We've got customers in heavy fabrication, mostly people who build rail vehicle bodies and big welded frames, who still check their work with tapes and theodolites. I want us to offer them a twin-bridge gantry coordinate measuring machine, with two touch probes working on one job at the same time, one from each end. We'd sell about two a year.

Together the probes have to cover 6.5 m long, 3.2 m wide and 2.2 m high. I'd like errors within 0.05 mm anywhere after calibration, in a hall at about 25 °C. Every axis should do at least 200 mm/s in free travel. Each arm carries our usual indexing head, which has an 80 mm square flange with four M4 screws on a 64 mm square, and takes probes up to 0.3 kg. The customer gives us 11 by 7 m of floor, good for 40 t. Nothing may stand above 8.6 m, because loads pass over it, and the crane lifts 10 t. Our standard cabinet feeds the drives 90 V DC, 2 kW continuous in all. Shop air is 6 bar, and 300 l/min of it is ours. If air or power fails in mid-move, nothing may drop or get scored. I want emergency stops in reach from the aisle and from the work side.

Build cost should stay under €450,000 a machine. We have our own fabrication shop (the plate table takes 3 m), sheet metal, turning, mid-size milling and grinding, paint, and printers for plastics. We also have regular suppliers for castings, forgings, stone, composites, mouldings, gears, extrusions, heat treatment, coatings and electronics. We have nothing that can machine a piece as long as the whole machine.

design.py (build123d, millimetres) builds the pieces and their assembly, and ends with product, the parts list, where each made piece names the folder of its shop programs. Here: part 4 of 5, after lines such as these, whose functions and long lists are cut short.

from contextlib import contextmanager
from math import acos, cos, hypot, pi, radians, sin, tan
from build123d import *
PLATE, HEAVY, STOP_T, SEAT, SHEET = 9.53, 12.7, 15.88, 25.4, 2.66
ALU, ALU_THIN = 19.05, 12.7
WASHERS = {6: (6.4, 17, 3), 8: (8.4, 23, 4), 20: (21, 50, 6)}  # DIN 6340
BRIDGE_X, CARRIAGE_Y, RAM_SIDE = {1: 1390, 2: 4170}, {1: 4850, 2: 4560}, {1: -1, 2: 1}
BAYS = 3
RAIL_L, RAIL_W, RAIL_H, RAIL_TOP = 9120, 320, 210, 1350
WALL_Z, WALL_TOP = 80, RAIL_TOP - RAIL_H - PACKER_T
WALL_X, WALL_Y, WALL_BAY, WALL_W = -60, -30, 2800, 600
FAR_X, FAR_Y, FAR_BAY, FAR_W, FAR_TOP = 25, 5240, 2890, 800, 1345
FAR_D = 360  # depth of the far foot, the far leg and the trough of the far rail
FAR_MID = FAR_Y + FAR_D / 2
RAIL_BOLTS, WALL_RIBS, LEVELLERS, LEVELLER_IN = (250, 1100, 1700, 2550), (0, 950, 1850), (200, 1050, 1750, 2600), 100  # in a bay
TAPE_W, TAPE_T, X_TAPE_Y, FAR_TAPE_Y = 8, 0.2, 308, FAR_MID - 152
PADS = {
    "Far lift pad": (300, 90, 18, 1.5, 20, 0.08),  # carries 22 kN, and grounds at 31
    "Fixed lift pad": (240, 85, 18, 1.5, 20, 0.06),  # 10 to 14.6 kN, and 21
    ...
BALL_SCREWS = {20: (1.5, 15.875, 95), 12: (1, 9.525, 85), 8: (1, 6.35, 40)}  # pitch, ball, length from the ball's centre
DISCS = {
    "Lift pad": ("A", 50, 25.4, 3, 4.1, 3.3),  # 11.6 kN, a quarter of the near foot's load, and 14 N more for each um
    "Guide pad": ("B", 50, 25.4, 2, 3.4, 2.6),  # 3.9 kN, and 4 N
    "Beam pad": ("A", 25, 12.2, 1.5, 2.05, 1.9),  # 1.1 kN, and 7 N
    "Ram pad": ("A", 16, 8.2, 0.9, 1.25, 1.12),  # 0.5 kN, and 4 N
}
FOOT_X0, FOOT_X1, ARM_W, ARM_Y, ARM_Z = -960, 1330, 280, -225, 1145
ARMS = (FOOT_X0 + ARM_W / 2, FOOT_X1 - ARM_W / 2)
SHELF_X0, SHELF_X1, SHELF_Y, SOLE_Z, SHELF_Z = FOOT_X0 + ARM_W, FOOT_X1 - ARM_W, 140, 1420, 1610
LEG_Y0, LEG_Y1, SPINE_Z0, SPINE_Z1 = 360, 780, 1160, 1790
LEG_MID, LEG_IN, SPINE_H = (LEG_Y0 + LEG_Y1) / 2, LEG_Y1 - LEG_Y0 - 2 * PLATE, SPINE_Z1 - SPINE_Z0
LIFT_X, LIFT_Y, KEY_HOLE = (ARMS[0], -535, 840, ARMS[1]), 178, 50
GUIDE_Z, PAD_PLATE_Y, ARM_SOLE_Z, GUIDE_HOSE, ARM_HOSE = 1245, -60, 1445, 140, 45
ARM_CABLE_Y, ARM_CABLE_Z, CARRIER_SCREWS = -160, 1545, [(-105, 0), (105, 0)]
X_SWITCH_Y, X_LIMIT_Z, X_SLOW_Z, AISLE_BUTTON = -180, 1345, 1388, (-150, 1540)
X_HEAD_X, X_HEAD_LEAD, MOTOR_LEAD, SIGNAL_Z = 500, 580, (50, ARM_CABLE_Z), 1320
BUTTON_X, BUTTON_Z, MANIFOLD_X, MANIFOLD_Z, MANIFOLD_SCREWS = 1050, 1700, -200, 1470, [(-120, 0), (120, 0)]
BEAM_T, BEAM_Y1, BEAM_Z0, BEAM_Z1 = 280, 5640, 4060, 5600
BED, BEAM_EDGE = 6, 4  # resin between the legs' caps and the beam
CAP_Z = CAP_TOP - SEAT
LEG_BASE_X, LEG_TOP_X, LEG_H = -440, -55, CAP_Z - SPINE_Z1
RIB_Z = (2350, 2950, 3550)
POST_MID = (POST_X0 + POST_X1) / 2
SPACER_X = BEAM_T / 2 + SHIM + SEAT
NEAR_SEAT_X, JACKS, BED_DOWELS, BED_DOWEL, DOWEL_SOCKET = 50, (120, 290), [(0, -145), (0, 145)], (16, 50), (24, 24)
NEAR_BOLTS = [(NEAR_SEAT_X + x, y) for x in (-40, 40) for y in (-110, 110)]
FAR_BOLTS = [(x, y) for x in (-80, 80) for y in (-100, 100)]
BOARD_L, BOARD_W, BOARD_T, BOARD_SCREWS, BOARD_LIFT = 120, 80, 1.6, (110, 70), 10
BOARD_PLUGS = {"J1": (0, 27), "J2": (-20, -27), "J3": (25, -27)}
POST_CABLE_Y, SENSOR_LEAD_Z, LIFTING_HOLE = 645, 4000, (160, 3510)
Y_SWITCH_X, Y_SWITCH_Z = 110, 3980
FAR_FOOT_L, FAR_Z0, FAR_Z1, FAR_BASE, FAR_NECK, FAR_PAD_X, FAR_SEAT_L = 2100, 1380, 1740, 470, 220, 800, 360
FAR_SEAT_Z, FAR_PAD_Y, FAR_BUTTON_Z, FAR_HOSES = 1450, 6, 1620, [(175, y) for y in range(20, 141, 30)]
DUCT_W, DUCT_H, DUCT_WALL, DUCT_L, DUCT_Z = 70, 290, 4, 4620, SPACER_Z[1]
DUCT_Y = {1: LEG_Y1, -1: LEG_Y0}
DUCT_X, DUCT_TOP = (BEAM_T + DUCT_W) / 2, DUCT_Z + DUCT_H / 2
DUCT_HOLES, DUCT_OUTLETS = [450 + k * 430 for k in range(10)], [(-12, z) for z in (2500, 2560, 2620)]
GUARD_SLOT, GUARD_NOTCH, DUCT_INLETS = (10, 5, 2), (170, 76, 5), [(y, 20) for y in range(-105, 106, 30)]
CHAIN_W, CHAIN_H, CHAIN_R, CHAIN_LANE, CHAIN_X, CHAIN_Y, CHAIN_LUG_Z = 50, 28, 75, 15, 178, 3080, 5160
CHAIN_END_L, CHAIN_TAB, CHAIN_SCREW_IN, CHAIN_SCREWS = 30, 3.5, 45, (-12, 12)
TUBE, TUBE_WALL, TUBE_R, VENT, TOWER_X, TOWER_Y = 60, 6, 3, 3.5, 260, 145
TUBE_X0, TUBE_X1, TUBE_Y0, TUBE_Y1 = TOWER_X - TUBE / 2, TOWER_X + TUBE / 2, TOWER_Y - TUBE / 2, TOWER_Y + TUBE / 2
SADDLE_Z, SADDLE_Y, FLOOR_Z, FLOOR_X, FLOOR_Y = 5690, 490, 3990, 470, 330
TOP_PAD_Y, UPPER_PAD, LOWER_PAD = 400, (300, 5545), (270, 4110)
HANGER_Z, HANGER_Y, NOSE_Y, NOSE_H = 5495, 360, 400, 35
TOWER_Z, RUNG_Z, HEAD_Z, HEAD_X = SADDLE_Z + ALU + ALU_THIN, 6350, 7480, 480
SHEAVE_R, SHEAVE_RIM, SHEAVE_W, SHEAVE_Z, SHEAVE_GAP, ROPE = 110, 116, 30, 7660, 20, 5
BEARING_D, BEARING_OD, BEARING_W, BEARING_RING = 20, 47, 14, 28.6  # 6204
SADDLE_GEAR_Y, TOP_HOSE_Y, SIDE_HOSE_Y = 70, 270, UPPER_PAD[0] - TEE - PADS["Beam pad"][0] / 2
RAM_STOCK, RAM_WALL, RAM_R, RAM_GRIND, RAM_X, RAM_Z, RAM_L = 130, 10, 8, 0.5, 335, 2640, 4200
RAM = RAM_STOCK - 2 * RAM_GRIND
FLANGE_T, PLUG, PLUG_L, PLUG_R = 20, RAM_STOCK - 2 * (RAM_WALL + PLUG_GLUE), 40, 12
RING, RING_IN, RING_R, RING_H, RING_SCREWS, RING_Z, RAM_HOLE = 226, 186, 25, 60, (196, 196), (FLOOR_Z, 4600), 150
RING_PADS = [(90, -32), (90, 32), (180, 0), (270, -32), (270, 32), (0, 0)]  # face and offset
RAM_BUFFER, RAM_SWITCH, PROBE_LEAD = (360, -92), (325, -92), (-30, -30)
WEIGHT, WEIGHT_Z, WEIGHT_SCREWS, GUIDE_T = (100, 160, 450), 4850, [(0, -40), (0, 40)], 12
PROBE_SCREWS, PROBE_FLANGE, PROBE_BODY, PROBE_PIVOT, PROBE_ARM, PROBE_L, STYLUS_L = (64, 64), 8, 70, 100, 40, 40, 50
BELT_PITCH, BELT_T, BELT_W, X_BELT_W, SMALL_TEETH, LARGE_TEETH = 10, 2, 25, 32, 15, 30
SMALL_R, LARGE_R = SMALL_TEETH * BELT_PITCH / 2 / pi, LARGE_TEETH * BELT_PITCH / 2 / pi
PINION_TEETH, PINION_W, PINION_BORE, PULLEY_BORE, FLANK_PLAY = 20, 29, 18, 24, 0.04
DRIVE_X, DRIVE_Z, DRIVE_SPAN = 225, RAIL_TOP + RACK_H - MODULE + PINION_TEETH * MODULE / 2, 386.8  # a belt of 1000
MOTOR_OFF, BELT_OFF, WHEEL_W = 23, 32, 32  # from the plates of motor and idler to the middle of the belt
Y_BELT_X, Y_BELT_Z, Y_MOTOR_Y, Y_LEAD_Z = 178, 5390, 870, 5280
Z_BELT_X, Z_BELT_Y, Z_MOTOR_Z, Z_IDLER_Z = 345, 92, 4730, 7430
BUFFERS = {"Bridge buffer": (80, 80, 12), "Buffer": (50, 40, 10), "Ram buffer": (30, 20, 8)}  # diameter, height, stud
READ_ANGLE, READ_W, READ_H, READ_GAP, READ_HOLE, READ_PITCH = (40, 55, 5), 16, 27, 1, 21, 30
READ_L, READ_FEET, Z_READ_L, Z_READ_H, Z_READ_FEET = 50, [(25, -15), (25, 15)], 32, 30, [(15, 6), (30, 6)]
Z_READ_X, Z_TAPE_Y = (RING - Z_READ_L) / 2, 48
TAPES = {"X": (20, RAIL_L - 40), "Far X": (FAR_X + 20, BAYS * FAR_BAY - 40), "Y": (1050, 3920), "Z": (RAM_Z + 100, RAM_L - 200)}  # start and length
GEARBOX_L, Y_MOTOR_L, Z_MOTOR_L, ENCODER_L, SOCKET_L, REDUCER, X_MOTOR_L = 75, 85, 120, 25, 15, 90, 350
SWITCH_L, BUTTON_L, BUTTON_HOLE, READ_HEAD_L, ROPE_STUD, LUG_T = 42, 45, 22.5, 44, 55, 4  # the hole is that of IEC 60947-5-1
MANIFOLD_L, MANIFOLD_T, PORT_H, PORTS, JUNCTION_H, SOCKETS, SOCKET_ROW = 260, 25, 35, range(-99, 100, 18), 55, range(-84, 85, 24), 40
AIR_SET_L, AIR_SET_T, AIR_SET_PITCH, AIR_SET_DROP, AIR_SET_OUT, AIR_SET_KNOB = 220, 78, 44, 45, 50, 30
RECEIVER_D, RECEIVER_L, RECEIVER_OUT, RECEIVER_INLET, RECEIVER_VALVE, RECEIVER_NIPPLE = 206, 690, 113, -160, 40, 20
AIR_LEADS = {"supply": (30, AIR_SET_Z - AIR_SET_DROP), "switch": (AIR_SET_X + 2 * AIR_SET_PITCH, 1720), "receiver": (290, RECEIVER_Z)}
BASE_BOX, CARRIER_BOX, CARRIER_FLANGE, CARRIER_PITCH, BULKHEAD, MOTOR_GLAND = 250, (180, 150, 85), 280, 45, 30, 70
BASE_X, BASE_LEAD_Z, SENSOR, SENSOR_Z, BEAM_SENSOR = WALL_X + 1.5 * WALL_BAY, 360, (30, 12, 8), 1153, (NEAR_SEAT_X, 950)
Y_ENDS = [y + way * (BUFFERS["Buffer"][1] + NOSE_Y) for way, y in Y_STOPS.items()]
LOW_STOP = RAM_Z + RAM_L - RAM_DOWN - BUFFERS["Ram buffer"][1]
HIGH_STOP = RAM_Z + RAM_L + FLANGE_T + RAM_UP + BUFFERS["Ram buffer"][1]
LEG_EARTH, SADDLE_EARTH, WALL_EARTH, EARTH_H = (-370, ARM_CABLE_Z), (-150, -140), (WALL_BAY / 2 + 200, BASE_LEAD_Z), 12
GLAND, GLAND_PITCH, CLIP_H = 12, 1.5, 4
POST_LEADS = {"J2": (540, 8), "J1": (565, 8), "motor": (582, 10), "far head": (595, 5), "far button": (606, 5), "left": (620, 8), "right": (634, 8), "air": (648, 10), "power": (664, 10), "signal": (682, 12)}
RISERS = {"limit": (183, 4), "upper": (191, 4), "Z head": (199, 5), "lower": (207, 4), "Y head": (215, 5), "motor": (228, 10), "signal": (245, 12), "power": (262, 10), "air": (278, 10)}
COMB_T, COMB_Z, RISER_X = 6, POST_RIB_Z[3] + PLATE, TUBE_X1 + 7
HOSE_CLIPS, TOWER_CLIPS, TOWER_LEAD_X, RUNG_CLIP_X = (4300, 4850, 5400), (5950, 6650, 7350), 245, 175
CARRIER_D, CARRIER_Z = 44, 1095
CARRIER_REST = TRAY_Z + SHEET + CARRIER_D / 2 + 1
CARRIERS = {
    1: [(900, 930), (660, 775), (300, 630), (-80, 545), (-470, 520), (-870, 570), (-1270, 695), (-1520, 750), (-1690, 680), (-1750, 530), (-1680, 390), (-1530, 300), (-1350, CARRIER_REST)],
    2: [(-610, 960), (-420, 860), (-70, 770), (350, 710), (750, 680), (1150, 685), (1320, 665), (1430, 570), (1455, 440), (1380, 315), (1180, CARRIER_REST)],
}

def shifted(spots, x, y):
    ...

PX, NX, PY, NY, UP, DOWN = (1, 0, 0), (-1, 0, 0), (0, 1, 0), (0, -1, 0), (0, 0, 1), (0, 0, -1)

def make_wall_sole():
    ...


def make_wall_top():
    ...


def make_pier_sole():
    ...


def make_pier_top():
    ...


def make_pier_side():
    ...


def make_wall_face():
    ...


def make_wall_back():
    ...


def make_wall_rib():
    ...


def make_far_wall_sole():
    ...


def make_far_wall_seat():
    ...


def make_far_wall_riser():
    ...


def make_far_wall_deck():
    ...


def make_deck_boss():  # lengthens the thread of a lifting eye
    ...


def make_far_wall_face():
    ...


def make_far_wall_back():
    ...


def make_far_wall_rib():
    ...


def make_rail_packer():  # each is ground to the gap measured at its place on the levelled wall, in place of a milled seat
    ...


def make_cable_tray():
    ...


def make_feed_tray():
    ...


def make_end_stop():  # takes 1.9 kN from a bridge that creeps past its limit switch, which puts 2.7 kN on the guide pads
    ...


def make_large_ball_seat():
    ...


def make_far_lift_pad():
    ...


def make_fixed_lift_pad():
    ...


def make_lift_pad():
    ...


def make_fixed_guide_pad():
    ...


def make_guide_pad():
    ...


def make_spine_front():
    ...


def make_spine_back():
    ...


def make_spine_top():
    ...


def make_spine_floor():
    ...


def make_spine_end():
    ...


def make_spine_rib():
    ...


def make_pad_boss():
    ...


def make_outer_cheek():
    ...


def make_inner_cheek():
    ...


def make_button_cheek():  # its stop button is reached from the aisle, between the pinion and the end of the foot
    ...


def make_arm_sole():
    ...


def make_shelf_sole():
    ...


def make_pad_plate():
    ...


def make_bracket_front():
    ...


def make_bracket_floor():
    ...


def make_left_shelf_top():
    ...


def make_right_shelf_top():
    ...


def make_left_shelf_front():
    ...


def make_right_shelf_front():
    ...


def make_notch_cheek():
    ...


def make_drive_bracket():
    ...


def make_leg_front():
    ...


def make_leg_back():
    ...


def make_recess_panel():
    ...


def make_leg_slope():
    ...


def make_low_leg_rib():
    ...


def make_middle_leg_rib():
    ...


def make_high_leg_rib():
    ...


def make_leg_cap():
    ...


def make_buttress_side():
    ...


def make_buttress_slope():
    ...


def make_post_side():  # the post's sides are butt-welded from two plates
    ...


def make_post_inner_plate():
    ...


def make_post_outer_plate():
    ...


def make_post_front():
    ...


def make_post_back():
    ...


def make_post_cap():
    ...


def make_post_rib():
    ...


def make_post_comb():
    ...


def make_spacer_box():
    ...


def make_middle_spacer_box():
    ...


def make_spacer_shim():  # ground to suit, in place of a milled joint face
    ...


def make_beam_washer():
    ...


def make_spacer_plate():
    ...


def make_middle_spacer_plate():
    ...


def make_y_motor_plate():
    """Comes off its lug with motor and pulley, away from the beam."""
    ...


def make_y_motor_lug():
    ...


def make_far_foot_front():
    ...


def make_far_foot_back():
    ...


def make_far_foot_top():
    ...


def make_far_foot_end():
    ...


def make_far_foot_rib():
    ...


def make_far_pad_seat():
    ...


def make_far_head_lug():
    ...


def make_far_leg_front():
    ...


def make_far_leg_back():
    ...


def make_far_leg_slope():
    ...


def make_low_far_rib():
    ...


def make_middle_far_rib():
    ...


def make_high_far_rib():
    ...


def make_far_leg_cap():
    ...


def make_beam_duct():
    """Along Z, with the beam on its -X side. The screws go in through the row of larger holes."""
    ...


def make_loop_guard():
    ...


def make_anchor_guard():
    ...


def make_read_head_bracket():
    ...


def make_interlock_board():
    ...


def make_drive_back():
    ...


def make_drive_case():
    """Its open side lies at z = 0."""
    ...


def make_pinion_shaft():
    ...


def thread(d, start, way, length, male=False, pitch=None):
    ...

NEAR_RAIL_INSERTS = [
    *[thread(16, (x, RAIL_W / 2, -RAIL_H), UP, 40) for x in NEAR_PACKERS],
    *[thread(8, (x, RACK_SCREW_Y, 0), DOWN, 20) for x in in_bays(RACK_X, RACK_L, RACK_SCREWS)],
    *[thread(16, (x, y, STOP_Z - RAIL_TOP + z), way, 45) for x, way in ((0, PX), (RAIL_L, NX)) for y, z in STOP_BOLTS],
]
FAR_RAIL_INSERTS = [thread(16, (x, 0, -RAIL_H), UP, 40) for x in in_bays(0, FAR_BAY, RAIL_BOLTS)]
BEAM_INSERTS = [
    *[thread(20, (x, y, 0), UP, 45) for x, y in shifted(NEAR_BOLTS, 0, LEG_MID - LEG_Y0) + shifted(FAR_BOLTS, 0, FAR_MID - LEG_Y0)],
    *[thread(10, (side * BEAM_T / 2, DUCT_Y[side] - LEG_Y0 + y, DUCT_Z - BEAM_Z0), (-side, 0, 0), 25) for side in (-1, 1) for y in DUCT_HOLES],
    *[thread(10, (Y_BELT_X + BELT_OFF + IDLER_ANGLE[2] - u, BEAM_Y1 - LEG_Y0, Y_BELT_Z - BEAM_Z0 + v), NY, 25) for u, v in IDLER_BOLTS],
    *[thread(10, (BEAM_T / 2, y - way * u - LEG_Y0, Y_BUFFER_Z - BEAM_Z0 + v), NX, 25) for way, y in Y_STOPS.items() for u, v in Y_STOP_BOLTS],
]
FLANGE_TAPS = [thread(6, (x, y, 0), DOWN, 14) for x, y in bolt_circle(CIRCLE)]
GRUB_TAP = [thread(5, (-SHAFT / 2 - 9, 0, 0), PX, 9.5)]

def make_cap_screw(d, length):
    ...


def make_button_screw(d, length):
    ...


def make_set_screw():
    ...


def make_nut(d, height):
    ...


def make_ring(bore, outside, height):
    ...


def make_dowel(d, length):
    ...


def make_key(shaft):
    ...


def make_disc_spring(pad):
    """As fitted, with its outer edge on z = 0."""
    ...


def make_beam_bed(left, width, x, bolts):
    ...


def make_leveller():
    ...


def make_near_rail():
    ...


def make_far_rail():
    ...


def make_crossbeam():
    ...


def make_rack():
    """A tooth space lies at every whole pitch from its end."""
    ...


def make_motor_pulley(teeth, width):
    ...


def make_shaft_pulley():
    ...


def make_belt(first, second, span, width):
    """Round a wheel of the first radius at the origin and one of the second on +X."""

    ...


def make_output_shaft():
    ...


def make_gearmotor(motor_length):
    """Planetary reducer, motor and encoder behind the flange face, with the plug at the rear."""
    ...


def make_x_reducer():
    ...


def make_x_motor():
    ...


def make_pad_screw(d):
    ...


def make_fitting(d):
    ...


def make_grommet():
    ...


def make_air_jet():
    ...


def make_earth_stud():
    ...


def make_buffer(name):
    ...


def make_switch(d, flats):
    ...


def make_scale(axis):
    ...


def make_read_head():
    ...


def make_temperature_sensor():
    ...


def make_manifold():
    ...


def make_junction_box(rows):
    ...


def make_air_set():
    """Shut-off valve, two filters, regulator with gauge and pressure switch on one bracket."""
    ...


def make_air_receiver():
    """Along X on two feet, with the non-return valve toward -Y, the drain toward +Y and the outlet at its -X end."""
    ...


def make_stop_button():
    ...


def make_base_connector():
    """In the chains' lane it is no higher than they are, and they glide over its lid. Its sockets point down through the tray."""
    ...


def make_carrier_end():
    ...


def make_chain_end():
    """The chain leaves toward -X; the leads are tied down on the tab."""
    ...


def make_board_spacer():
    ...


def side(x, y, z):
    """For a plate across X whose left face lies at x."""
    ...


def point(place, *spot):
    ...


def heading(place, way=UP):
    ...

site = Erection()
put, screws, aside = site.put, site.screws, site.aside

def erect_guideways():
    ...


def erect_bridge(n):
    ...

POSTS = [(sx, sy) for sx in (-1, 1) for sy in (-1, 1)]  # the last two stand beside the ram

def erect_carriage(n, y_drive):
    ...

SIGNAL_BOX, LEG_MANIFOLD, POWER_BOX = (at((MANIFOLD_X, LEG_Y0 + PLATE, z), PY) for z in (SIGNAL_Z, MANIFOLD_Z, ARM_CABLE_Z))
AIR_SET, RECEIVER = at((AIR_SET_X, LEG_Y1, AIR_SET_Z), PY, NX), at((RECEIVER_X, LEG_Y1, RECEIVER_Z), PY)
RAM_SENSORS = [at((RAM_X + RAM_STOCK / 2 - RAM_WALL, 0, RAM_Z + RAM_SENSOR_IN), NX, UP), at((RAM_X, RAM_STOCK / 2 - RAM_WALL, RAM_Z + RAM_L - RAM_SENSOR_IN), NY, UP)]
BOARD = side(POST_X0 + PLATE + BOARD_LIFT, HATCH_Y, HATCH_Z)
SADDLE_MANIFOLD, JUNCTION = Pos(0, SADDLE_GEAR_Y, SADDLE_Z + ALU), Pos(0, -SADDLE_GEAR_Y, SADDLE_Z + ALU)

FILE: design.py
# ---------------------------------------------------------------- cables and hoses but for the carriers

POWER, SIGNAL, AIR, EARTH = "#8f9498 plastic", "#b9bcbe plastic", "#e2e2dc plastic", "#9fb52c plastic"
CABLE_BEND, MAINS_LANE, DUCT_BEND, DECK = 3.4, 698, 1100, SADDLE_Z + ALU
LOWER_RUN, UPPER_RUN = DUCT_TOP + SHEET + CHAIN_H / 2, CHAIN_LUG_Z - CHAIN_H / 2


def to(x=None, y=None, z=None):
    return x, y, z


def route(start, *moves):
    """Corners on the present body; a move keeps the coordinates that it leaves out."""
    spots = [start]
    for move in moves:
        spots.append([old if new is None else new for old, new in zip(spots[-1], move)])
    return [(site.body, Vector(point(site.frame, *spot))) for spot in spots]


def station(body, spot, way):
    return [body, [round(v, 2) for v in spot], [round(v, 4) for v in way.normalized()]]


def stations(spots, radius):
    """Straight runs with a bend at each corner."""
    ways = [(b - a).normalized() for (_, a), (_, b) in zip(spots, spots[1:])]
    through = [station(*spots[0], ways[0])]
    for (body, spot), before, after in zip(spots[1:], ways, ways[1:]):
        reach = radius * tan(radians(before.get_angle(after)) / 2)
        through += [station(body, spot - before * reach, before), station(body, spot + after * reach, after)]
    return through + [station(*spots[-1], ways[-1])]


def lay(d, finish, spots, radius=None):
    site.cables.append({"d": d, "finish": finish, "through": stations(spots, radius or CABLE_BEND * d)})


def socket(box, k, row=0):
    return point(box, SOCKETS[k], -row * SOCKET_ROW, JUNCTION_H)


def port(manifold, k):
    return point(manifold, PORTS[k], 0, PORT_H)

def wire_base():
    start, behind, hand_hole = (BASE_X, RAIL_W + SENSOR[2], SENSOR_Z), WALL_Y + WALL_W + 6, WALL_X + WALL_BAY + RAIL_BOLTS[2]
    lay(3, SIGNAL, route(start, to(y=RAIL_W + 16), to(y=LEG_Y0, z=WALL_TOP + 5), to(y=behind), to(z=1000), to(x=hand_hole), to(y=0), to(x=BASE_X), to(z=BASE_LEAD_Z), to(y=WALL_Y - SHEET)))
    lay(4, EARTH, route((BASE_X + BASE_BOX / 2, WALL_Y - 40, WALL_EARTH[1]), to(x=WALL_X + WALL_BAY + WALL_EARTH[0]), to(y=WALL_Y - EARTH_H)))


def hang_carrier(n):
    s, arm = RAM_SIDE[n], ARMS[2 - n]
    for k, core in ((-1, (12, AIR)), (0, (16, POWER)), (1, (16, SIGNAL))):
        y = ARM_CABLE_Y + k * CARRIER_PITCH
        spots = [Vector(BRIDGE_X[n] + x, y, z) for x, z in [(arm + s * CARRIER_BOX[0] / 2, CARRIER_Z), *CARRIERS[n]]]
        chords = [(b - a).normalized() for a, b in zip(spots, spots[1:])]
        ways = [chords[0], *[a + b for a, b in zip(chords, chords[1:])], Vector(-s, 0, 0)]
        through = [station(site.body, spot, way) for spot, way in zip(spots, ways)]
        through.append(station("frame", (BASE_X + s * BASE_BOX / 2, y, CARRIER_REST), ways[-1]))
        site.cables += [{"d": d, "finish": finish, "through": through} for d, finish in ((CARRIER_D, "black rubber"), core)]


def wire_foot(n, mouths):
    """In the spine each lead has a lane of its own, at one Y."""
    signal, power, air = [(ARMS[2 - n] - RAM_SIDE[n] * k * CARRIER_PITCH, ARM_CABLE_Y, ARM_Z + BULKHEAD) for k in (1, 0, -1)]
    inlet, outlet = [point(AIR_SET, s * AIR_SET_L / 2, -AIR_SET_DROP, AIR_SET_OUT) for s in (1, -1)]
    rise, feed = to(z=ARM_CABLE_Z), point(LEG_MANIFOLD, MANIFOLD_L / 2, 0, MANIFOLD_T / 2)
    lay(16, POWER, route(power, rise, to(y=MAINS_LANE), to(x=socket(POWER_BOX, 1)[0]), socket(POWER_BOX, 1)))
    lay(16, SIGNAL, route(signal, rise, to(y=MAINS_LANE), to(z=SIGNAL_Z), to(x=socket(SIGNAL_BOX, 1)[0]), socket(SIGNAL_BOX, 1)))
    lay(4, EARTH, route(socket(POWER_BOX, 0), to(y=445), to(x=LEG_EARTH[0]), to(y=LEG_Y0 + PLATE + EARTH_H)))
    lay(12, AIR, route(air, rise, to(y=480), to(z=inlet[2]), to(x=AIR_LEADS["supply"][0]), to(y=inlet[1]), inlet))
    valve, nipple = point(RECEIVER, RECEIVER_INLET, -RECEIVER_D / 2 - RECEIVER_VALVE, RECEIVER_OUT), point(RECEIVER, -RECEIVER_L / 2 - RECEIVER_NIPPLE, 0, RECEIVER_OUT)
    lay(12, AIR, route(outlet, to(x=outlet[0] + 50), to(valve[0] - 80, valve[1]), to(x=valve[0]), valve))
    lay(12, AIR, route(nipple, to(x=AIR_LEADS["receiver"][0]), to(y=feed[1]), to(x=200), to(x=100, z=feed[2]), feed))

    for arm, inner, out, ports, plug in ((ARMS[0], LIFT_X[1], -1, (0, 1, 2, 3), 0), (ARMS[1], LIFT_X[2], 1, (11, 10, 9, 8), 6)):
        for k, lane, x in zip(ports, (440, 450), (inner, arm)):
            mouth, = mouths["lift", x]
            lay(8, AIR, route(port(LEG_MANIFOLD, k), to(y=lane), to(x=x), to(z=mouth[2]), mouth))
        mouth, = mouths["rear", arm]
        lay(6, AIR, route(port(LEG_MANIFOLD, ports[2]), to(y=460), to(x=arm - out * GUIDE_HOSE), to(z=GUIDE_Z), to(y=mouth[1]), mouth))
        mouth, = mouths["front", arm]
        lay(6, AIR, route(port(LEG_MANIFOLD, ports[3]), to(y=470), to(x=arm - out * ARM_HOSE), to(z=ARM_CABLE_Z - 22), to(y=mouth[1]), to(x=arm), mouth))
        for row, (across, z) in enumerate(((62, X_LIMIT_Z), (75, X_SLOW_Z))):
            lay(4, SIGNAL, route(socket(SIGNAL_BOX, plug, row), to(y=492 - 6 * row), to(x=arm + out * across), rise, to(y=X_SWITCH_Y), to(z=z), to(x=arm + out * (ARM_W / 2 - SWITCH_L))))

    head = (X_HEAD_X + READ_HEAD_L / 2, X_TAPE_Y, RAIL_TOP + READ_GAP + READ_H / 2)
    lay(5, SIGNAL, route(socket(SIGNAL_BOX, 7), to(y=480), to(x=X_HEAD_LEAD), to(z=head[2]), to(y=X_TAPE_Y), head))
    lay(5, SIGNAL, route(socket(SIGNAL_BOX, 5), to(y=500), to(x=BUTTON_X), to(z=BUTTON_Z), to(y=LEG_Y1 - BUTTON_L)))
    lay(5, SIGNAL, route(socket(SIGNAL_BOX, 5, 1), to(y=510), to(x=ARMS[1] - 62), to(z=AISLE_BUTTON[1]), to(y=AISLE_BUTTON[0]), to(x=SHELF_X1 + BUTTON_L)))
    lay(10, POWER, route(socket(POWER_BOX, 7), to(y=510), to(x=MOTOR_LEAD[0]), to(y=SHELF_Y + REDUCER / 2), to(z=DRIVE_Z + DRIVE_SPAN - MOTOR_GLAND)))
    switch = point(AIR_SET, -2 * AIR_SET_PITCH, -AIR_SET_DROP, AIR_SET_T + AIR_SET_KNOB)
    lay(5, SIGNAL, route(socket(POWER_BOX, 6), to(y=530), to(x=switch[0]), to(z=AIR_LEADS["switch"][1]), to(y=switch[1] + 30), to(z=switch[2]), switch))


def wire_bridge(n, mouths):
    """Gives the runs of the carriage's three feeds, as far as the fixed end of their chain."""
    hang_carrier(n)
    wire_foot(n, mouths)
    x, y = BEAM_SENSOR
    lay(3, SIGNAL, route(socket(SIGNAL_BOX, 4), to(y=520), to(x=x), to(z=SENSOR_LEAD_Z), to(y=LEG_Y1 + 15), to(z=BEAM_Z0 - SENSOR[2] / 2), to(y=y - SENSOR[0] / 2)))
    lay(4, SIGNAL, route(socket(POWER_BOX, 5), to(y=550), to(x=Y_SWITCH_X), to(z=Y_SWITCH_Z), to(y=LEG_Y1 - SWITCH_L)))
    motor = Y_BELT_X + MOTOR_OFF + HEAVY + GEARBOX_L + Y_MOTOR_L + ENCODER_L + SOCKET_L
    lane, d = POST_LEADS["motor"]
    lay(d, POWER, route(socket(POWER_BOX, 3), to(y=lane), to(x=POST_MID), to(z=Y_LEAD_Z), to(y=Y_MOTOR_Y), to(x=POST_MID + 75), to(z=Y_BELT_Z), to(x=motor)))
    plugs = {name: point(BOARD, *spot, BOARD_T) for name, spot in BOARD_PLUGS.items()}
    for name, start in (("J1", socket(POWER_BOX, 4)), ("J2", socket(SIGNAL_BOX, 3))):
        (lane, d), plug = POST_LEADS[name], plugs[name]
        lay(d, SIGNAL, route(start, to(y=lane), to(x=POST_MID), to(z=plug[2]), to(y=plug[1]), plug))

    def into_duct(k, lane):
        height, out = DUCT_INLETS[k]
        return to(y=lane), to(x=POST_MID), to(z=DUCT_Z + height), to(x=SPACER_X + out), to(y=DUCT_BEND)

    def to_far_cap(k):
        x, y = FAR_HOSES[k]
        return to(x, DUCT_BEND + 100), to(y=FAR_MID + y)

    for k, (name, x) in enumerate((("left", -FAR_PAD_X), ("right", FAR_PAD_X))):
        (lane, d), (mouth,) = POST_LEADS[name], mouths["far", x]
        down = to(z=CAP_Z - 100), to(x / 20, mouth[1], RIB_Z[2] + 100), to(z=SOLE_Z), to(x=0.6 * x, z=mouth[2])
        lay(d, AIR, route(port(LEG_MANIFOLD, 7 - k), *into_duct(k, lane), *to_far_cap(k), *down, mouth))
    head = (READ_HEAD_L / 2, FAR_TAPE_Y, RAIL_TOP + READ_GAP + READ_H / 2)
    to_head = to(80, FAR_MID + 35, RIB_Z[2] + 100), to(z=SOLE_Z + 80), to(y=head[1]), to(z=head[2]), head
    to_button = to(0, FAR_MID + 70, RIB_Z[2] + 100), to(z=FAR_BUTTON_Z), to(y=FAR_Y + FAR_D - BUTTON_L)
    for k, name, plug, down in ((2, "far head", 4, to_head), (4, "far button", 3, to_button)):
        lane, d = POST_LEADS[name]
        lay(d, SIGNAL, route(socket(SIGNAL_BOX, plug, 1), *into_duct(k, lane), *to_far_cap(k), to(z=CAP_Z - 100), *down))
    _, _, height, *inlet = into_duct(3, None)
    down = to(z=Y_SWITCH_Z), to(x=Y_SWITCH_X), to(y=FAR_Y + SWITCH_L)
    lay(4, SIGNAL, route(plugs["J3"], to(x=POST_MID - 30), to(y=MAINS_LANE, z=height[2]), *inlet, *to_far_cap(3), *down))

    feeds = []
    for k, (name, start) in enumerate((("signal", socket(SIGNAL_BOX, 2)), ("power", socket(POWER_BOX, 2)), ("air", port(LEG_MANIFOLD, 5)))):
        x, y = shifted(DUCT_OUTLETS, DUCT_X, DUCT_Y[1])[k]
        arch = to(z=DUCT_TOP + 60), to(CHAIN_X + (k - 1) * CHAIN_LANE, y - 65), to(y=CHAIN_Y + 80, z=LOWER_RUN)
        along = to(x, DUCT_BEND + 100, DUCT_Z + DUCT_INLETS[7 - k][0] - 15), to(y=y)
        feeds.append(route(start, *into_duct(7 - k, POST_LEADS[name][0]), *along, *arch, to(y=CHAIN_Y)))
    return feeds


def wire_carriage(n, carriage, mouths, feeds):
    """Over the saddle each lead has a level of its own; beside the posts, a riser at one Y."""
    site.on(*carriage)
    s = RAM_SIDE[n]

    def over(start, height, x, y):
        return start, to(z=DECK + height), to(y=y), to(x=x)

    def riser(name, finish, start, height, sy, *moves):
        y, d = RISERS[name]
        lay(d, finish, route(*over(start, height, RISER_X, sy * y), *moves))

    loop = Vector(0, (CARRIAGE_Y[n] - Y_ENDS[1]) / 2 - CHAIN_R - 20)
    for k, (name, finish, end) in enumerate((("signal", SIGNAL, socket(JUNCTION, 0)), ("power", POWER, socket(JUNCTION, 1)), ("air", AIR, port(SADDLE_MANIFOLD, 3)))):
        (y, d), (bridge, anchor) = RISERS[name], feeds[k][-1]
        down = to(z=UPPER_RUN + 100), to(x=s * (CHAIN_X + (k - 1) * CHAIN_LANE)), to(z=UPPER_RUN), to(y=s * (TOWER_Y - CHAIN_SCREW_IN))
        rest = route(*over(end, 190 + 18 * k, s * RISER_X, s * y), *down)[::-1]
        chain = stations([feeds[k][-1], (bridge, anchor + loop), (bridge, anchor + loop + (0, 0, UPPER_RUN - LOWER_RUN)), rest[0]], CHAIN_R)
        site.cables.append({"d": d, "finish": finish, "through": stations(feeds[k], CABLE_BEND * d) + chain[1:-1] + stations(rest, CABLE_BEND * d)})
        site.cables.append({"d": CHAIN_LANE, "finish": "black plastic", "through": chain})
    lay(4, EARTH, route((SOCKETS[0], -SADDLE_GEAR_Y - 35, DECK + 35), to(y=SADDLE_EARTH[1]), to(x=SADDLE_EARTH[0]), to(z=DECK + EARTH_H)))

    for sy, k in ((-1, 4), (1, 6)):
        mouth, = mouths["top", sy]
        lay(4, AIR, route(port(SADDLE_MANIFOLD, k), to(z=DECK + 85), to(0, 30 if sy < 0 else 130), to(y=sy * TOP_HOSE_Y), to(z=mouth[2]), mouth))
    for (sx, sy), k in zip(POSTS, (0, 1, 11, 10)):
        (low, high), (mouth,) = sorted(mouths["upper", sx, sy], key=lambda spot: spot[2]), mouths["lower", sx, sy]
        lay(4, AIR, route(*over(port(SADDLE_MANIFOLD, k), 65, *high[:2]), high))
        lay(4, AIR, route(low, to(z=HANGER_Z - 20), to(x=sx * TOWER_X), to(y=sy * (TUBE_Y1 + 4)), to(z=mouth[2] + 60), to(x=mouth[0]), to(z=mouth[2]), mouth))

    for k, ring in enumerate((mouths["ring", 0], mouths["ring", 1])):
        first = ring[0][0]
        riser(("lower", "upper")[k], AIR, port(SADDLE_MANIFOLD, 7 + k), 75, s, to(z=first[2]), to(y=first[1] + s * 30), to(x=first[0] + s * 23), to(y=first[1]), first)
        for (face, _), (_, start), (end, *_) in zip(RING_PADS, ring, ring[1:]):
            corner = [] if abs(start[1] - end[1]) < 1 else [to(y=end[1]) if face == 180 else to(x=end[0])]
            arch = [to(y=-s * 35), to(z=end[2] + 26), to(y=end[1])] if end == ring[-1][0] else []
            lay(4, AIR, route(start, *corner, *arch, end))

    motor = Z_BELT_Y + MOTOR_OFF + ALU_THIN + GEARBOX_L + Z_MOTOR_L + ENCODER_L + SOCKET_L
    riser("motor", POWER, socket(JUNCTION, 3), 160, 1, to(z=Z_MOTOR_Z + 100), to(Z_BELT_X, motor + 50), to(z=Z_MOTOR_Z), to(y=motor))
    head = (RAM_X + s * (RAM / 2 + READ_GAP + READ_H / 2), s * Z_TAPE_Y, FLOOR_Z + RING_H + Z_READ_H + READ_HEAD_L / 2)
    riser("Z head", SIGNAL, socket(JUNCTION, 4), 140, s, to(z=head[2] + 100), to(y=s * 95), to(x=head[0]), to(y=head[1]), head)
    head = (0, -READ_HEAD_L / 2, BEAM_Z0 - READ_GAP - READ_H / 2)
    riser("Y head", SIGNAL, socket(JUNCTION, 2), 125, -1, to(z=LOWER_PAD[1] + 120), to(x=TUBE_X0 - 40), to(y=-70), to(z=head[2]), to(x=0), head)
    riser("limit", SIGNAL, socket(JUNCTION, 5), 100, -1, to(z=LOW_STOP - SWITCH_L - 30), to(*RAM_SWITCH), to(z=LOW_STOP - SWITCH_L))
    tail = HIGH_STOP + SWITCH_L
    lay(4, SIGNAL, route(*over(socket(JUNCTION, 6), 110, TOWER_LEAD_X, CLIP_H - TUBE_Y0), to(z=tail + 22), to(*RAM_SWITCH), to(z=tail)))

    # The probe lead is clipped under the rung, and hangs from there in a loop that follows the ram.
    hang, top = (RAM_X - 60, -90), RAM_Z + RAM_L + FLANGE_T
    loop = route(socket(JUNCTION, 7), to(z=RUNG_Z - TUBE / 2 - CLIP_H), to(x=TUBE_X0 - 20), to(z=DECK + 100), to(*hang))
    rope = route((RAM_X, 0, SHEAVE_Z + SHEAVE_R), to(x=-RAM_X))
    site.body = f"ram {n}"
    inside = to(RAM_X + PROBE_LEAD[0], PROBE_LEAD[1]), to(z=RAM_Z + 400), to(RAM_X, 0, RAM_Z + 150), to(z=RAM_Z - FLANGE_T)
    lay(5, SIGNAL, loop + route((*hang, top + 45), *inside))
    for sensor in RAM_SENSORS:
        x, y, _ = heading(sensor, (0, 0, -4.2))
        lay(3, SIGNAL, route(point(sensor, -SENSOR[0] / 2, 0, SENSOR[2] / 2), to(z=RAM_Z + 300), to(RAM_X + x, y, RAM_Z + 120), to(z=RAM_Z - FLANGE_T)))
    rope = route((RAM_X, 0, top + ROPE_STUD)) + rope
    site.body = f"weight {n}"
    lay(ROPE, "steel", rope + route((-RAM_X, 0, WEIGHT_Z + WEIGHT[2] + ROPE_STUD)), SHEAVE_R)


def erect():
    feet, end_buffers = erect_guideways()
    cheeks, ends = {}, {}
    for n in (1, 2):
        cheeks[n], ends[n], y_drive, mouths = erect_bridge(n)
        bridge, carriage, more = erect_carriage(n, y_drive)
        wire_carriage(n, carriage, more, wire_bridge(n, mouths))
        site.on(*bridge)
        if n == 1:
            middle = put("Bridge buffer", side(FOOT_X1, LEG_MID, (SPINE_Z0 + SPINE_Z1) / 2), PX)

    # Each bridge floats on the rails under its own weight, and runs from its end stop up to the other bridge, once that is parked.
    site.on("frame", Location())
    wire_base()
    buffer = BUFFERS["Bridge buffer"][1]
    left, right = buffer - BRIDGE_X[1] - FOOT_X0, RAIL_L - buffer - BRIDGE_X[2] - FOOT_X1
    gap = BRIDGE_X[2] + FOOT_X0 - BRIDGE_X[1] - FOOT_X1 - buffer
    others, site.joints = site.joints, []
    site.joint("x1", "slide", "bridge 1", side(BRIDGE_X[1], RAIL_W / 2, RAIL_TOP), range=[left, right + gap], after={"x2": right}, lifts_off=True)
    site.joint("x2", "slide", "bridge 2", side(BRIDGE_X[2], RAIL_W / 2, RAIL_TOP), range=[left - gap, right], after={"x1": left}, lifts_off=True)
    site.joints += others
    site.stops += [
        {"joint": "x1", "at": left, "between": [cheeks[1][0], end_buffers[0]]},
        {"joint": "x1", "at": right + gap, "between": middle + ends[2][:1]},
        {"joint": "x2", "at": left - gap, "between": ends[2][:1] + middle},
        {"joint": "x2", "at": right, "between": [cheeks[2][1], end_buffers[1]]},
    ]
    return feet


# ---------------------------------------------------------------- parts list

STEEL, ALUMINIUM = "mild steel S235", "aluminium 6061-T6"
WHITE, GREY, BLACK = "#e9e8e4 paint", "#a6adb6 paint", "#17191c paint"
MADE = [
    (STEEL, GREY, "Wall sole, Wall top, Wall face, Wall back, Wall rib, Far wall sole, Far wall seat, Far wall riser, Far wall deck, Far wall face, Far wall back, Far wall rib"),
    (STEEL, GREY, "Deck boss, Pier sole, Pier top, Pier side"),
    (STEEL, BLACK, "Cable tray, Feed tray, End stop, Carriage stop, Idler bracket"),
    (STEEL, "#3c4046 paint", "Counterweight"),
    (STEEL, "steel", "Rail packer, Spacer shim"),
    (STEEL, "zinc steel", "Beam washer"),
    (STEEL, WHITE, "Spine front, Spine back, Spine cover, Spine top, Spine floor, Spine end, Spine rib, Pad boss, Outer cheek, Inner cheek, Button cheek, Arm sole, Shelf sole, Pad plate, Bracket front, Bracket floor, Bracket cover"),
    (STEEL, WHITE, "Left shelf top, Right shelf top, Left shelf front, Right shelf front, Notch cheek, Drive bracket, Leg front, Leg cover, Leg back, Recess panel, Leg slope, Low leg rib, Middle leg rib, High leg rib"),
    (STEEL, WHITE, "Leg cap, Buttress side, Buttress slope, Post side, Post inner plate, Post outer plate, Post front, Post back, Post cap, Post rib, Post cover, Door"),
    (STEEL, WHITE, "Spacer box, Middle spacer box, Spacer plate, Middle spacer plate, Y motor lug, Y motor plate"),
    (STEEL, WHITE, "Far foot front, Far foot back, Far foot top, Far foot end, Far foot rib, Far pad seat, Far head lug, Far leg front, Far leg back, Far leg slope, Low far rib, Middle far rib, High far rib, Far leg cap"),
    ("galvanised steel DX51D", "zinc steel", "Loop guard, Anchor guard"),
    ("steel C45", "blackened steel", "Idler axle, Pinion shaft, Sheave pin, Large ball seat, Middle ball seat, Small ball seat"),
    ("stainless steel 304", "stainless steel", "Guide rod, Rod stay"),
    (ALUMINIUM, "#17191c anodised", "Far lift pad, Lift pad, Guide pad, Fixed lift pad, Fixed guide pad, Beam pad, Ram pad, Drive back, Drive case, Pinion guard, Guide ring, Ram cap, Ram nose, Belt anchor"),
    (ALUMINIUM, BLACK, "Ram"),
    (ALUMINIUM, "anodised aluminium", "Read head bracket, Ram head bracket, Belt window cover, Sheave, Belt clamp"),
    (ALUMINIUM, WHITE, "Beam duct, Saddle, Hanger post, Hanger foot, Upper hanger, Pad lug, Collar, Collar gusset, Guide shelf, Z motor plate, Stop lug, Belt arm, Chain lug, Carriage floor"),
    (ALUMINIUM, WHITE, "Tower foot, Tower post, Rung, Cross rung, Brace, Head plate, Idler plate, Sheave cheek"),
    ("acetal (POM)", "white plastic", "Weight guide, Post comb, Saddle comb"),
    ("FR4", "green", "Interlock board"),
]
CAP_SCREWS = "M3x6 M3x20 M4x12 M4x16 M6x12 M6x16 M6x25 M6x30 M6x35 M6x70 M8x12 M8x16 M8x20 M8x25 M8x80 M10x20 M10x30 M10x35 M10x100 M16x65 M16x280 M20x70"
BUTTON_SCREWS = "M4x8 M6x12 M6x16 M6x20"

RACK_SET = "rack and pinion set CP10, hardened and ground, with a split pinion preloaded against backlash"
X_UNIT = "DC servo gearmotor 90 V 400 W, output 21.6 N m at 150 rpm, with tachometer, encoder and right-angle reducer 20:1"
Y_UNIT = "DC servo gearmotor 90 V 200 W, output 11.5 N m at 150 rpm, with encoder and planetary reducer 20:1"
Z_UNIT = "DC servo gearmotor 90 V 200 W, output 11.5 N m at 150 rpm, with encoder, 24 V spring brake 1.3 N m and planetary reducer 20:1"
PROBE_HEAD = "indexing probe head, PH10 type, with a DC motor, an encoder and a locking seat on each of its two axes"


def bought(name, material, finish, grams, threads=None, **more):
    return {"bought": name, "material": material, "finish": finish, "grams": round(grams, 2), **({"threads": threads} if threads else {}), **more}


def granite(length, width, height, finish, inserts):
    return bought(f"lapped granite straightedge {length} x {width} x {height}, DIN 876 grade 00, with inserts", "granite", finish, length * width * height * 2.8e-3, inserts)


def stud(d, length, pitch=None):
    return [thread(d, (0, 0, 0), DOWN, length, True, pitch)]


PIECES = {
    **{name: {"folder": name.lower().replace(" ", "_"), "material": material, "finish": finish} for material, finish, names in MADE for name in names.split(", ")},
    **{f"Cap screw {size}": {"bought": f"ISO4762 {size}"} for size in CAP_SCREWS.split()},
    **{f"Cap screw {size}, thread lock": {"bought": f"ISO4762 {size}"} for size in ("M5x20", "M5x30", "M8x16")},
    **{f"Button screw {size}": {"bought": f"ISO7380 {size}"} for size in BUTTON_SCREWS.split()},
    **{f"Lock nut M{d}": {"bought": f"ISO4035 M{d}x{pitch}"} for d, (pitch, _, _) in BALL_SCREWS.items()},
    **{f"Pad screw M{d}": bought(f"ball-ended mounting screw M{d}x{pitch} x {length} for air bearings", "steel", "steel", d * d * length / 170, [thread(d, (0, 0, length), DOWN, length - 0.4 * d, True, pitch)]) for d, (pitch, _, length) in BALL_SCREWS.items()},
    **{f"Fitting M{d}": bought(f"push-in air fitting M{d}x{pitch} with sealing ring", "brass", "nickel", d * d / 7, stud(d, 0.8 * d, pitch)) for _, _, d, pitch, *_ in PADS.values()},
    **{f"{pad} spring": bought(f"disc spring DIN 2093 {series} {outside}, {outside} x {hole} x {thick}, free height {free}", "spring steel", "blackened steel", (outside**2 - hole**2) * thick / 162) for pad, (series, outside, hole, thick, free, _) in DISCS.items()},
    **{name: bought(f"cellular polyurethane buffer {diameter} x {height} with M{d} stud", "TPU", "black rubber", diameter * diameter * height / 1300, stud(d, d)) for name, (diameter, height, d) in BUFFERS.items()},
    **{f"{axis} scale": bought(f"self-adhesive steel tape scale, 20 um pitch, distance-coded reference marks, {length} long", "steel", "#d8d2b8 paint", length / 80) for axis, (_, length) in TAPES.items()},
    "Nut M12": {"bought": "ISO4032 M12"},
    "Set screw, thread lock": {"bought": "ISO4026 M5x8"},
    "Dowel": {"bought": "ISO2338 6x20"},
    "Beam dowel": {"bought": "ISO2338 16x50"},
    "Near beam bed": bought("pourable epoxy chocking resin", "resin", "#3c4046 plastic", 760),
    "Far beam bed": bought("pourable epoxy chocking resin", "resin", "#3c4046 plastic", 930),
    "Washer M6": bought("hardened washer DIN 6340, 6.4", "steel", "blackened steel", 5),
    "Washer M8": bought("hardened washer DIN 6340, 8.4", "steel", "blackened steel", 11),
    "Washer M20": bought("hardened washer DIN 6340, 21", "steel", "blackened steel", 76),
    "Grommet": bought("push-in cable grommet for a 22 hole", "rubber", "black rubber", 5),
    "Blanking plug": bought("ribbed push-in plug for a 50 hole", "TPE", "#e9e8e4 plastic", 7),
    "Air jet": bought("press-in air jet 3 x 3, orifice 0.8", "brass", "brass", 0.17),
    "Cable gland": {"bought": "GLAND M12"},
    "Cable clip": bought("self-adhesive clip for 4 to 5 mm leads", "PA6", "white plastic", 0.7),
    "Earth stud": bought("earth stud M6 with ring lug, toothed washer and nut", "brass", "nickel", 8, stud(6, 8)),
    "Support washer": bought("support washer DIN 988, 20 x 28 x 2", "steel", "steel", 5),
    "Key": bought("parallel key DIN 6885 A 6 x 6 x 25", "steel", "steel", 7),
    "Pulley key": bought("parallel key DIN 6885 A 8 x 7 x 32", "steel", "steel", 13),
    "Tee": bought("push-in swivel tee M5 with sealing ring, for 4 mm air hose", "brass", "nickel", 7, stud(5, 4)),
    "Bearing inner ring": {"bought": "BEARING 6204"},
    "Bearing outer ring": {"bought": "BEARING 6204"},
    "Leveller": bought("machine levelling foot 140, M24, with lock nut", "steel", BLACK, 4000, [thread(24, (0, 0, 125), DOWN, 125 - WALL_Z, True)]),
    "Eye bolt plug": bought("socket cap screw M24 x 25", "steel", "blackened steel", 240, stud(24, 25)),
    "Near rail": granite(RAIL_L, RAIL_W, RAIL_H, "#565d63 paint", NEAR_RAIL_INSERTS),
    "Far rail": granite(BAYS * FAR_BAY, RAIL_W, RAIL_H, "#9a9fa4 paint", FAR_RAIL_INSERTS),
    "Crossbeam": granite(BEAM_Y1 - LEG_Y0, BEAM_T, BEAM_Z1 - BEAM_Z0, "#4b555c paint", BEAM_INSERTS),
    "Rack": bought(RACK_SET, "steel", "steel", 20500),
    "Pinion": bought(RACK_SET, "steel", "blackened steel", 650),
    "X reducer": bought(X_UNIT, "steel", BLACK, 4600, FLANGE_TAPS),
    "X motor": bought(X_UNIT, "steel", "#cfcab4 paint", 5500),
    "X output": bought(X_UNIT, "steel", "steel", 330),
    "Y gearmotor": bought(Y_UNIT, "steel", BLACK, 4200, FLANGE_TAPS),
    "Y output": bought(Y_UNIT, "steel", "steel", 330),
    "Z gearmotor": bought(Z_UNIT, "steel", "#34457e paint", 4700, FLANGE_TAPS),
    "Z output": bought(Z_UNIT, "steel", "steel", 330),
    "X motor pulley": bought("timing pulley AT10, 15 teeth, for 32 wide, keyed bore 22", "aluminium", "aluminium", 115, GRUB_TAP),
    "Y motor pulley": bought("timing pulley AT10, 30 teeth, for 25 wide, keyed bore 22", "aluminium", "aluminium", 580, GRUB_TAP),
    "Z motor pulley": bought("timing pulley AT10, 15 teeth, for 25 wide, keyed bore 22", "aluminium", "aluminium", 100, GRUB_TAP),
    "Shaft pulley": bought("timing pulley AT10, 30 teeth, for 32 wide, keyed bore 24 H7", "steel", "blackened steel", 1750),
    **{f"{axis} {part}": bought(f"idler pulley AT10, {teeth} teeth, on two sealed ball bearings, bore 12", material, material, grams) for axis, teeth in (("Y", LARGE_TEETH), ("Z", SMALL_TEETH)) for part, material, grams in (("idler", "aluminium", teeth * teeth * 0.6), ("idler hub", "steel", 90))},
    "X belt": bought("toothed belt 32 AT10 / 1000, steel cords", "TPU", "#c9a74a plastic", 200),
    "Y belt": bought("toothed belt 25 AT10, steel cords, 9720 long", "TPU", "#c9a74a plastic", 1550),
    "Z belt": bought("toothed belt 25 AT10, steel cords, 5550 long", "TPU", "#e4e2d8 plastic", 880),
    "Limit switch": bought("photoelectric limit switch M12, 24 V, range adjustable from 15 to 100, with crosstalk suppression, volt-free changeover contact", "brass", "nickel", 30, stud(12, SWITCH_L, 1)),
    "Slow-down switch": bought("photoelectric switch M18, 24 V, range adjustable from 100 to 1000, with crosstalk suppression", "brass", "nickel", 60, stud(18, SWITCH_L, 1)),
    "Read head": bought("optical linear encoder read head with reference pulse, 1 um, 5 V", "aluminium", "#d0d2d4 paint", 45),
    "Temperature sensor": bought("Pt100 surface temperature sensor", "aluminium", "aluminium", 10),
    "Manifold": bought("push-in air manifold, 12 ports", "aluminium", "aluminium", 450),
    "Junction box": bought("junction box with 8 keyed sockets", "aluminium", WHITE, 700),
    "Signal box": bought("junction box with 16 keyed sockets", "aluminium", WHITE, 1100),
    "Air receiver": bought("air receiver 20 l, 11 bar, EN 286, with non-return valve and drain", "steel", WHITE, 9500),
    "Air set": bought("air service unit G1/2: shut-off valve, two filters, regulator 0.55 MPa with gauge, pressure switch 0.5 MPa 24 V", "aluminium", "#8d949b paint", 1900),
    "Stop button": bought("emergency stop button 22 mm, two break contacts, 24 V", "PA6", "#c0281e plastic", 60, stud(22, BUTTON_L, 1.5)),
    "Button nut": bought("panel nut M22x1.5", "PA6", "black plastic", 4, [thread(22, (0, 0, 0), UP, 8, False, 1.5)]),
    "Base connector": bought("terminal box with two keyed 40-pole power connectors, 16 A, two keyed and screened 72-pole signal connectors and two air couplings", "steel", BLACK, 5200),
    "Carrier end": bought("gliding energy chain, radius 150, with the terminal box of its moving end, two bulkhead connectors and an air coupling", "steel", BLACK, 2600),
    "Chain end": bought("end bracket with strain relief, sold in pairs with its energy chain of radius 75", "PA6-GF30", "black plastic", 40),
    "Board spacer": bought("hexagon spacer M3 x 10, male and female", "brass", "nickel", 2, stud(3, 6) + [thread(3, (0, 0, BOARD_LIFT), DOWN, 7)]),
    "Rope stud, thread lock": bought("swaged M10 stud for 5 mm wire rope", "stainless steel", "stainless steel", 60, stud(10, 18)),
    "Crush block": bought("pre-crushed aluminium honeycomb block 100 x 150 x 250, crushing along its height at 0.8 MPa", "aluminium", "aluminium", 200),
    "Head body": bought(PROBE_HEAD, "aluminium", BLACK, 420),
    "Head swivel": bought(PROBE_HEAD, "aluminium", BLACK, 160),
    "Head tilt": bought(PROBE_HEAD, "aluminium", BLACK, 65, [thread(8, (0, 0, -PROBE_ARM), UP, 8)]),
    "Touch probe": bought("touch-trigger probe, M8, fed through its thread", "stainless steel", "stainless steel", 35, [thread(8, (0, 0, 0), UP, 6, True), thread(3, (0, 0, -PROBE_L), UP, 5)]),
    "Stylus": bought("stylus M3 x 50 with 6 mm ruby ball", "stainless steel", "#b0283c paint", 3, [thread(3, (0, 0, 0), UP, 4, True)]),
}


def copies(name, piece):
    return [place * piece for place in site.places[name]]


if __name__ == "__main__":
    feet = erect()
    assembly = Compound(children=[
        *copies("Wall sole", make_wall_sole()),  # Wall sole
        *copies("Wall rib", make_wall_rib()),  # Wall rib
        *copies("Wall top", make_wall_top()),  # Wall top
        *copies("Wall face", make_wall_face()),  # Wall face
        *copies("Wall back", make_wall_back()),  # Wall back
        *copies("Leveller", make_leveller()),  # Leveller
        *copies("Pier sole", make_pier_sole()),  # Pier sole
        *copies("Pier top", make_pier_top()),  # Pier top
        *copies("Pier side", make_pier_side()),  # Pier side
        *copies("Far wall sole", make_far_wall_sole()),  # Far wall sole
        *copies("Far wall rib", make_far_wall_rib()),  # Far wall rib
        *copies("Far wall seat", make_far_wall_seat()),  # Far wall seat
        *copies("Far wall riser", make_far_wall_riser()),  # Far wall riser
        *copies("Far wall deck", make_far_wall_deck()),  # Far wall deck
        *copies("Deck boss", make_deck_boss()),  # Deck boss
        *copies("Far wall face", make_far_wall_face()),  # Far wall face
        *copies("Far wall back", make_far_wall_back()),  # Far wall back
        *copies("Eye bolt plug", make_cap_screw(24, 25)),  # Eye bolt plug
        *copies("Rail packer", make_rail_packer()),  # Rail packer
        *copies("Near rail", make_near_rail()),  # Near rail
        *copies("Cap screw M16x65", make_cap_screw(16, 65)),  # Cap screw M16x65
        *copies("Far rail", make_far_rail()),  # Far rail
        *copies("Rack", make_rack()),  # Rack
        *copies("Cap screw M8x25", make_cap_screw(8, 25)),  # Cap screw M8x25
        *copies("X scale", make_scale("X")),  # X scale
        *copies("Far X scale", make_scale("Far X")),  # Far X scale
        *copies("Temperature sensor", make_temperature_sensor()),  # Temperature sensor
        *copies("Grommet", make_grommet()),  # Grommet
        *copies("Earth stud", make_earth_stud()),  # Earth stud
        *copies("Cable tray", make_cable_tray()),  # Cable tray
        *copies("Feed tray", make_feed_tray()),  # Feed tray
        *copies("Cap screw M8x16", make_cap_screw(8, 16)),  # Cap screw M8x16
        *copies("Base connector", make_base_connector()),  # Base connector
        *copies("Cap screw M8x20", make_cap_screw(8, 20)),  # Cap screw M8x20
        *copies("End stop", make_end_stop()),  # End stop
        *copies("Bridge buffer", make_buffer("Bridge buffer")),  # Bridge buffer
        *copies("Spine front", make_spine_front()),  # Spine front
        *copies("Pad boss", make_pad_boss()),  # Pad boss
        *copies("Spine floor", make_spine_floor()),  # Spine floor
        *copies("Spine rib", make_spine_rib()),  # Spine rib
        *copies("Leg front", make_leg_front()),  # Leg front
        *copies("Recess panel", make_recess_panel()),  # Recess panel
        *copies("Spine top", make_spine_top()),  # Spine top
        *copies("Spine end", make_spine_end()),  # Spine end
        *copies("Spine back", make_spine_back()),  # Spine back
        *copies("Shelf sole", make_shelf_sole()),  # Shelf sole
        *copies("Inner cheek", make_inner_cheek()),  # Inner cheek

        *copies("Button cheek", make_button_cheek()),  # Button cheek
        *copies("Outer cheek", make_outer_cheek()),  # Outer cheek
        *copies("Notch cheek", make_notch_cheek()),  # Notch cheek
        *copies("Drive bracket", make_drive_bracket()),  # Drive bracket
        *copies("Arm sole", make_arm_sole()),  # Arm sole
        *copies("Pad plate", make_pad_plate()),  # Pad plate
        *copies("Bracket floor", make_bracket_floor()),  # Bracket floor
        *copies("Bracket front", make_bracket_front()),  # Bracket front
        *copies("Left shelf front", make_left_shelf_front()),  # Left shelf front
        *copies("Left shelf top", make_left_shelf_top()),  # Left shelf top
        *copies("Right shelf front", make_right_shelf_front()),  # Right shelf front
        *copies("Right shelf top", make_right_shelf_top()),  # Right shelf top
        *copies("Post side", make_post_side()),  # Post side
        *copies("Post inner plate", make_post_inner_plate()),  # Post inner plate
        *copies("Post front", make_post_front()),  # Post front
        *copies("Post back", make_post_back()),  # Post back
        *copies("Post rib", make_post_rib()),  # Post rib
        *copies("Post cap", make_post_cap()),  # Post cap
        *copies("Post outer plate", make_post_outer_plate()),  # Post outer plate
        *copies("Buttress side", make_buttress_side()),  # Buttress side
        *copies("Buttress slope", make_buttress_slope()),  # Buttress slope
        *copies("Low leg rib", make_low_leg_rib()),  # Low leg rib
        *copies("Middle leg rib", make_middle_leg_rib()),  # Middle leg rib
        *copies("High leg rib", make_high_leg_rib()),  # High leg rib
        *copies("Leg slope", make_leg_slope()),  # Leg slope
        *copies("Leg back", make_leg_back()),  # Leg back
        *copies("Leg cap", make_leg_cap()),  # Leg cap
        *copies("Spacer box", make_spacer_box()),  # Spacer box
        *copies("Spacer plate", make_spacer_plate()),  # Spacer plate
        *copies("Middle spacer box", make_middle_spacer_box()),  # Middle spacer box
        *copies("Middle spacer plate", make_middle_spacer_plate()),  # Middle spacer plate
        *copies("Y motor lug", make_y_motor_lug()),  # Y motor lug
        *copies("Beam dowel", make_dowel(*BED_DOWEL)),  # Beam dowel
        *copies("Y motor plate", make_y_motor_plate()),  # Y motor plate
        *copies("Pad screw M20", make_pad_screw(20)),  # Pad screw M20
        *copies("Lock nut M20", make_nut(20, 10)),  # Lock nut M20
        *copies("Large ball seat", make_large_ball_seat()),  # Large ball seat
        *copies("Fixed guide pad", make_fixed_guide_pad()),  # Fixed guide pad
        *copies("Guide pad", make_guide_pad()),  # Guide pad
        *copies("Guide pad spring", make_disc_spring("Guide pad")),  # Guide pad spring
        *copies("Air jet", make_air_jet()),  # Air jet
        *copies("Fitting M10", make_fitting(10)),  # Fitting M10
        *copies("Fixed lift pad", make_fixed_lift_pad()),  # Fixed lift pad
        *copies("Lift pad", make_lift_pad()),  # Lift pad
        *copies("Lift pad spring", make_disc_spring("Lift pad")),  # Lift pad spring
        *copies("Fitting M18", make_fitting(18)),  # Fitting M18
        *copies("Read head bracket", make_read_head_bracket()),  # Read head bracket
        *copies("Cap screw M6x16", make_cap_screw(6, 16)),  # Cap screw M6x16
        *copies("Read head", make_read_head()),  # Read head
        *copies("Cap screw M3x20", make_cap_screw(3, 20)),  # Cap screw M3x20
        *copies("Limit switch", make_switch(12, 17)),  # Limit switch
        *copies("Slow-down switch", make_switch(18, 24)),  # Slow-down switch
        *copies("Junction box", make_junction_box(1)),  # Junction box
        *copies("Signal box", make_junction_box(2)),  # Signal box
        *copies("Cap screw M6x12", make_cap_screw(6, 12)),  # Cap screw M6x12
        *copies("Manifold", make_manifold()),  # Manifold
        *copies("Cap screw M6x35", make_cap_screw(6, 35)),  # Cap screw M6x35
        *copies("Air set", make_air_set()),  # Air set
        *copies("Air receiver", make_air_receiver()),  # Air receiver
        *copies("Stop button", make_stop_button()),  # Stop button
        *copies("Button nut", make_nut(22, 8)),  # Button nut
        *copies("Post comb", make_post_comb()),  # Post comb
        *copies("Washer M6", make_ring(*WASHERS[6])),  # Washer M6
        *copies("Button screw M6x16", make_button_screw(6, 16)),  # Button screw M6x16
        *copies("Board spacer", make_board_spacer()),  # Board spacer
        *copies("Interlock board", make_interlock_board()),  # Interlock board
        *copies("Cap screw M3x6", make_cap_screw(3, 6)),  # Cap screw M3x6
        *copies("Buffer", make_buffer("Buffer")),  # Buffer
        *copies("Y gearmotor", make_gearmotor(Y_MOTOR_L)),  # Y gearmotor
        *copies("Y output", make_output_shaft()),  # Y output
        *copies("Cap screw M6x25", make_cap_screw(6, 25)),  # Cap screw M6x25
        *copies("Y motor pulley", make_motor_pulley(LARGE_TEETH, WHEEL_W)),  # Y motor pulley
        *copies("Set screw, thread lock", make_set_screw()),  # Set screw, thread lock
        *copies("Carrier end", make_carrier_end()),  # Carrier end
        *copies("Cap screw M8x12", make_cap_screw(8, 12)),  # Cap screw M8x12
        *copies("Far foot front", make_far_foot_front()),  # Far foot front
        *copies("Far foot top", make_far_foot_top()),  # Far foot top
        *copies("Far head lug", make_far_head_lug()),  # Far head lug
        *copies("Far foot rib", make_far_foot_rib()),  # Far foot rib
        *copies("Far pad seat", make_far_pad_seat()),  # Far pad seat
        *copies("Far foot end", make_far_foot_end()),  # Far foot end
        *copies("Far foot back", make_far_foot_back()),  # Far foot back
        *copies("Far leg front", make_far_leg_front()),  # Far leg front
        *copies("Low far rib", make_low_far_rib()),  # Low far rib
        *copies("Middle far rib", make_middle_far_rib()),  # Middle far rib
        *copies("High far rib", make_high_far_rib()),  # High far rib
        *copies("Far leg slope", make_far_leg_slope()),  # Far leg slope
        *copies("Far leg back", make_far_leg_back()),  # Far leg back
        *copies("Far leg cap", make_far_leg_cap()),  # Far leg cap
        *copies("Far lift pad", make_far_lift_pad()),  # Far lift pad
        *copies("Crossbeam", make_crossbeam()),  # Crossbeam
        *copies("Y scale", make_scale("Y")),  # Y scale
        *copies("Near beam bed", make_beam_bed(LEG_TOP_X, LEG_Y1 - LEG_Y0, NEAR_SEAT_X, NEAR_BOLTS)),  # Near beam bed
        *copies("Far beam bed", make_beam_bed(BEAM_EDGE - BEAM_T / 2, FAR_D, 0, FAR_BOLTS)),  # Far beam bed
        *copies("Washer M20", make_ring(*WASHERS[20])),  # Washer M20
        *copies("Cap screw M20x70", make_cap_screw(20, 70)),  # Cap screw M20x70
        *copies("Spacer shim", make_spacer_shim()),  # Spacer shim
        *copies("Beam washer", make_beam_washer()),  # Beam washer
        *copies("Cap screw M16x280", make_cap_screw(16, 280)),  # Cap screw M16x280
        *copies("Beam duct", make_beam_duct()),  # Beam duct
        *copies("Cap screw M10x20", make_cap_screw(10, 20)),  # Cap screw M10x20
        *copies("Loop guard", make_loop_guard()),  # Loop guard
        *copies("Anchor guard", make_anchor_guard()),  # Anchor guard
        *copies("Chain end", make_chain_end()),  # Chain end
        *copies("Button screw M4x8", make_button_screw(4, 8)),  # Button screw M4x8
        *copies("Drive back", make_drive_back()),  # Drive back
        *copies("X reducer", make_x_reducer()),  # X reducer
        *copies("X output", make_output_shaft()),  # X output
        *copies("X motor", make_x_motor()),  # X motor
        *copies("Button screw M6x20", make_button_screw(6, 20)),  # Button screw M6x20
        *copies("X motor pulley", make_motor_pulley(SMALL_TEETH, X_BELT_W + 4)),  # X motor pulley
        *copies("Dowel", make_dowel(6, 20)),  # Dowel
        *copies("Bearing inner ring", make_ring(BEARING_D, BEARING_RING, BEARING_W)),  # Bearing inner ring
        *copies("Bearing outer ring", make_ring(BEARING_RING + 0.4, BEARING_OD, BEARING_W)),  # Bearing outer ring
        *copies("Pinion shaft", make_pinion_shaft()),  # Pinion shaft
        *copies("Key", make_key(PINION_BORE)),  # Key
        *copies("Pulley key", make_key(PULLEY_BORE)),  # Pulley key
        *copies("Shaft pulley", make_shaft_pulley()),  # Shaft pulley
        *copies("X belt", make_belt(LARGE_R, SMALL_R, DRIVE_SPAN, X_BELT_W)),  # X belt
        *copies("Drive case", make_drive_case()),  # Drive case
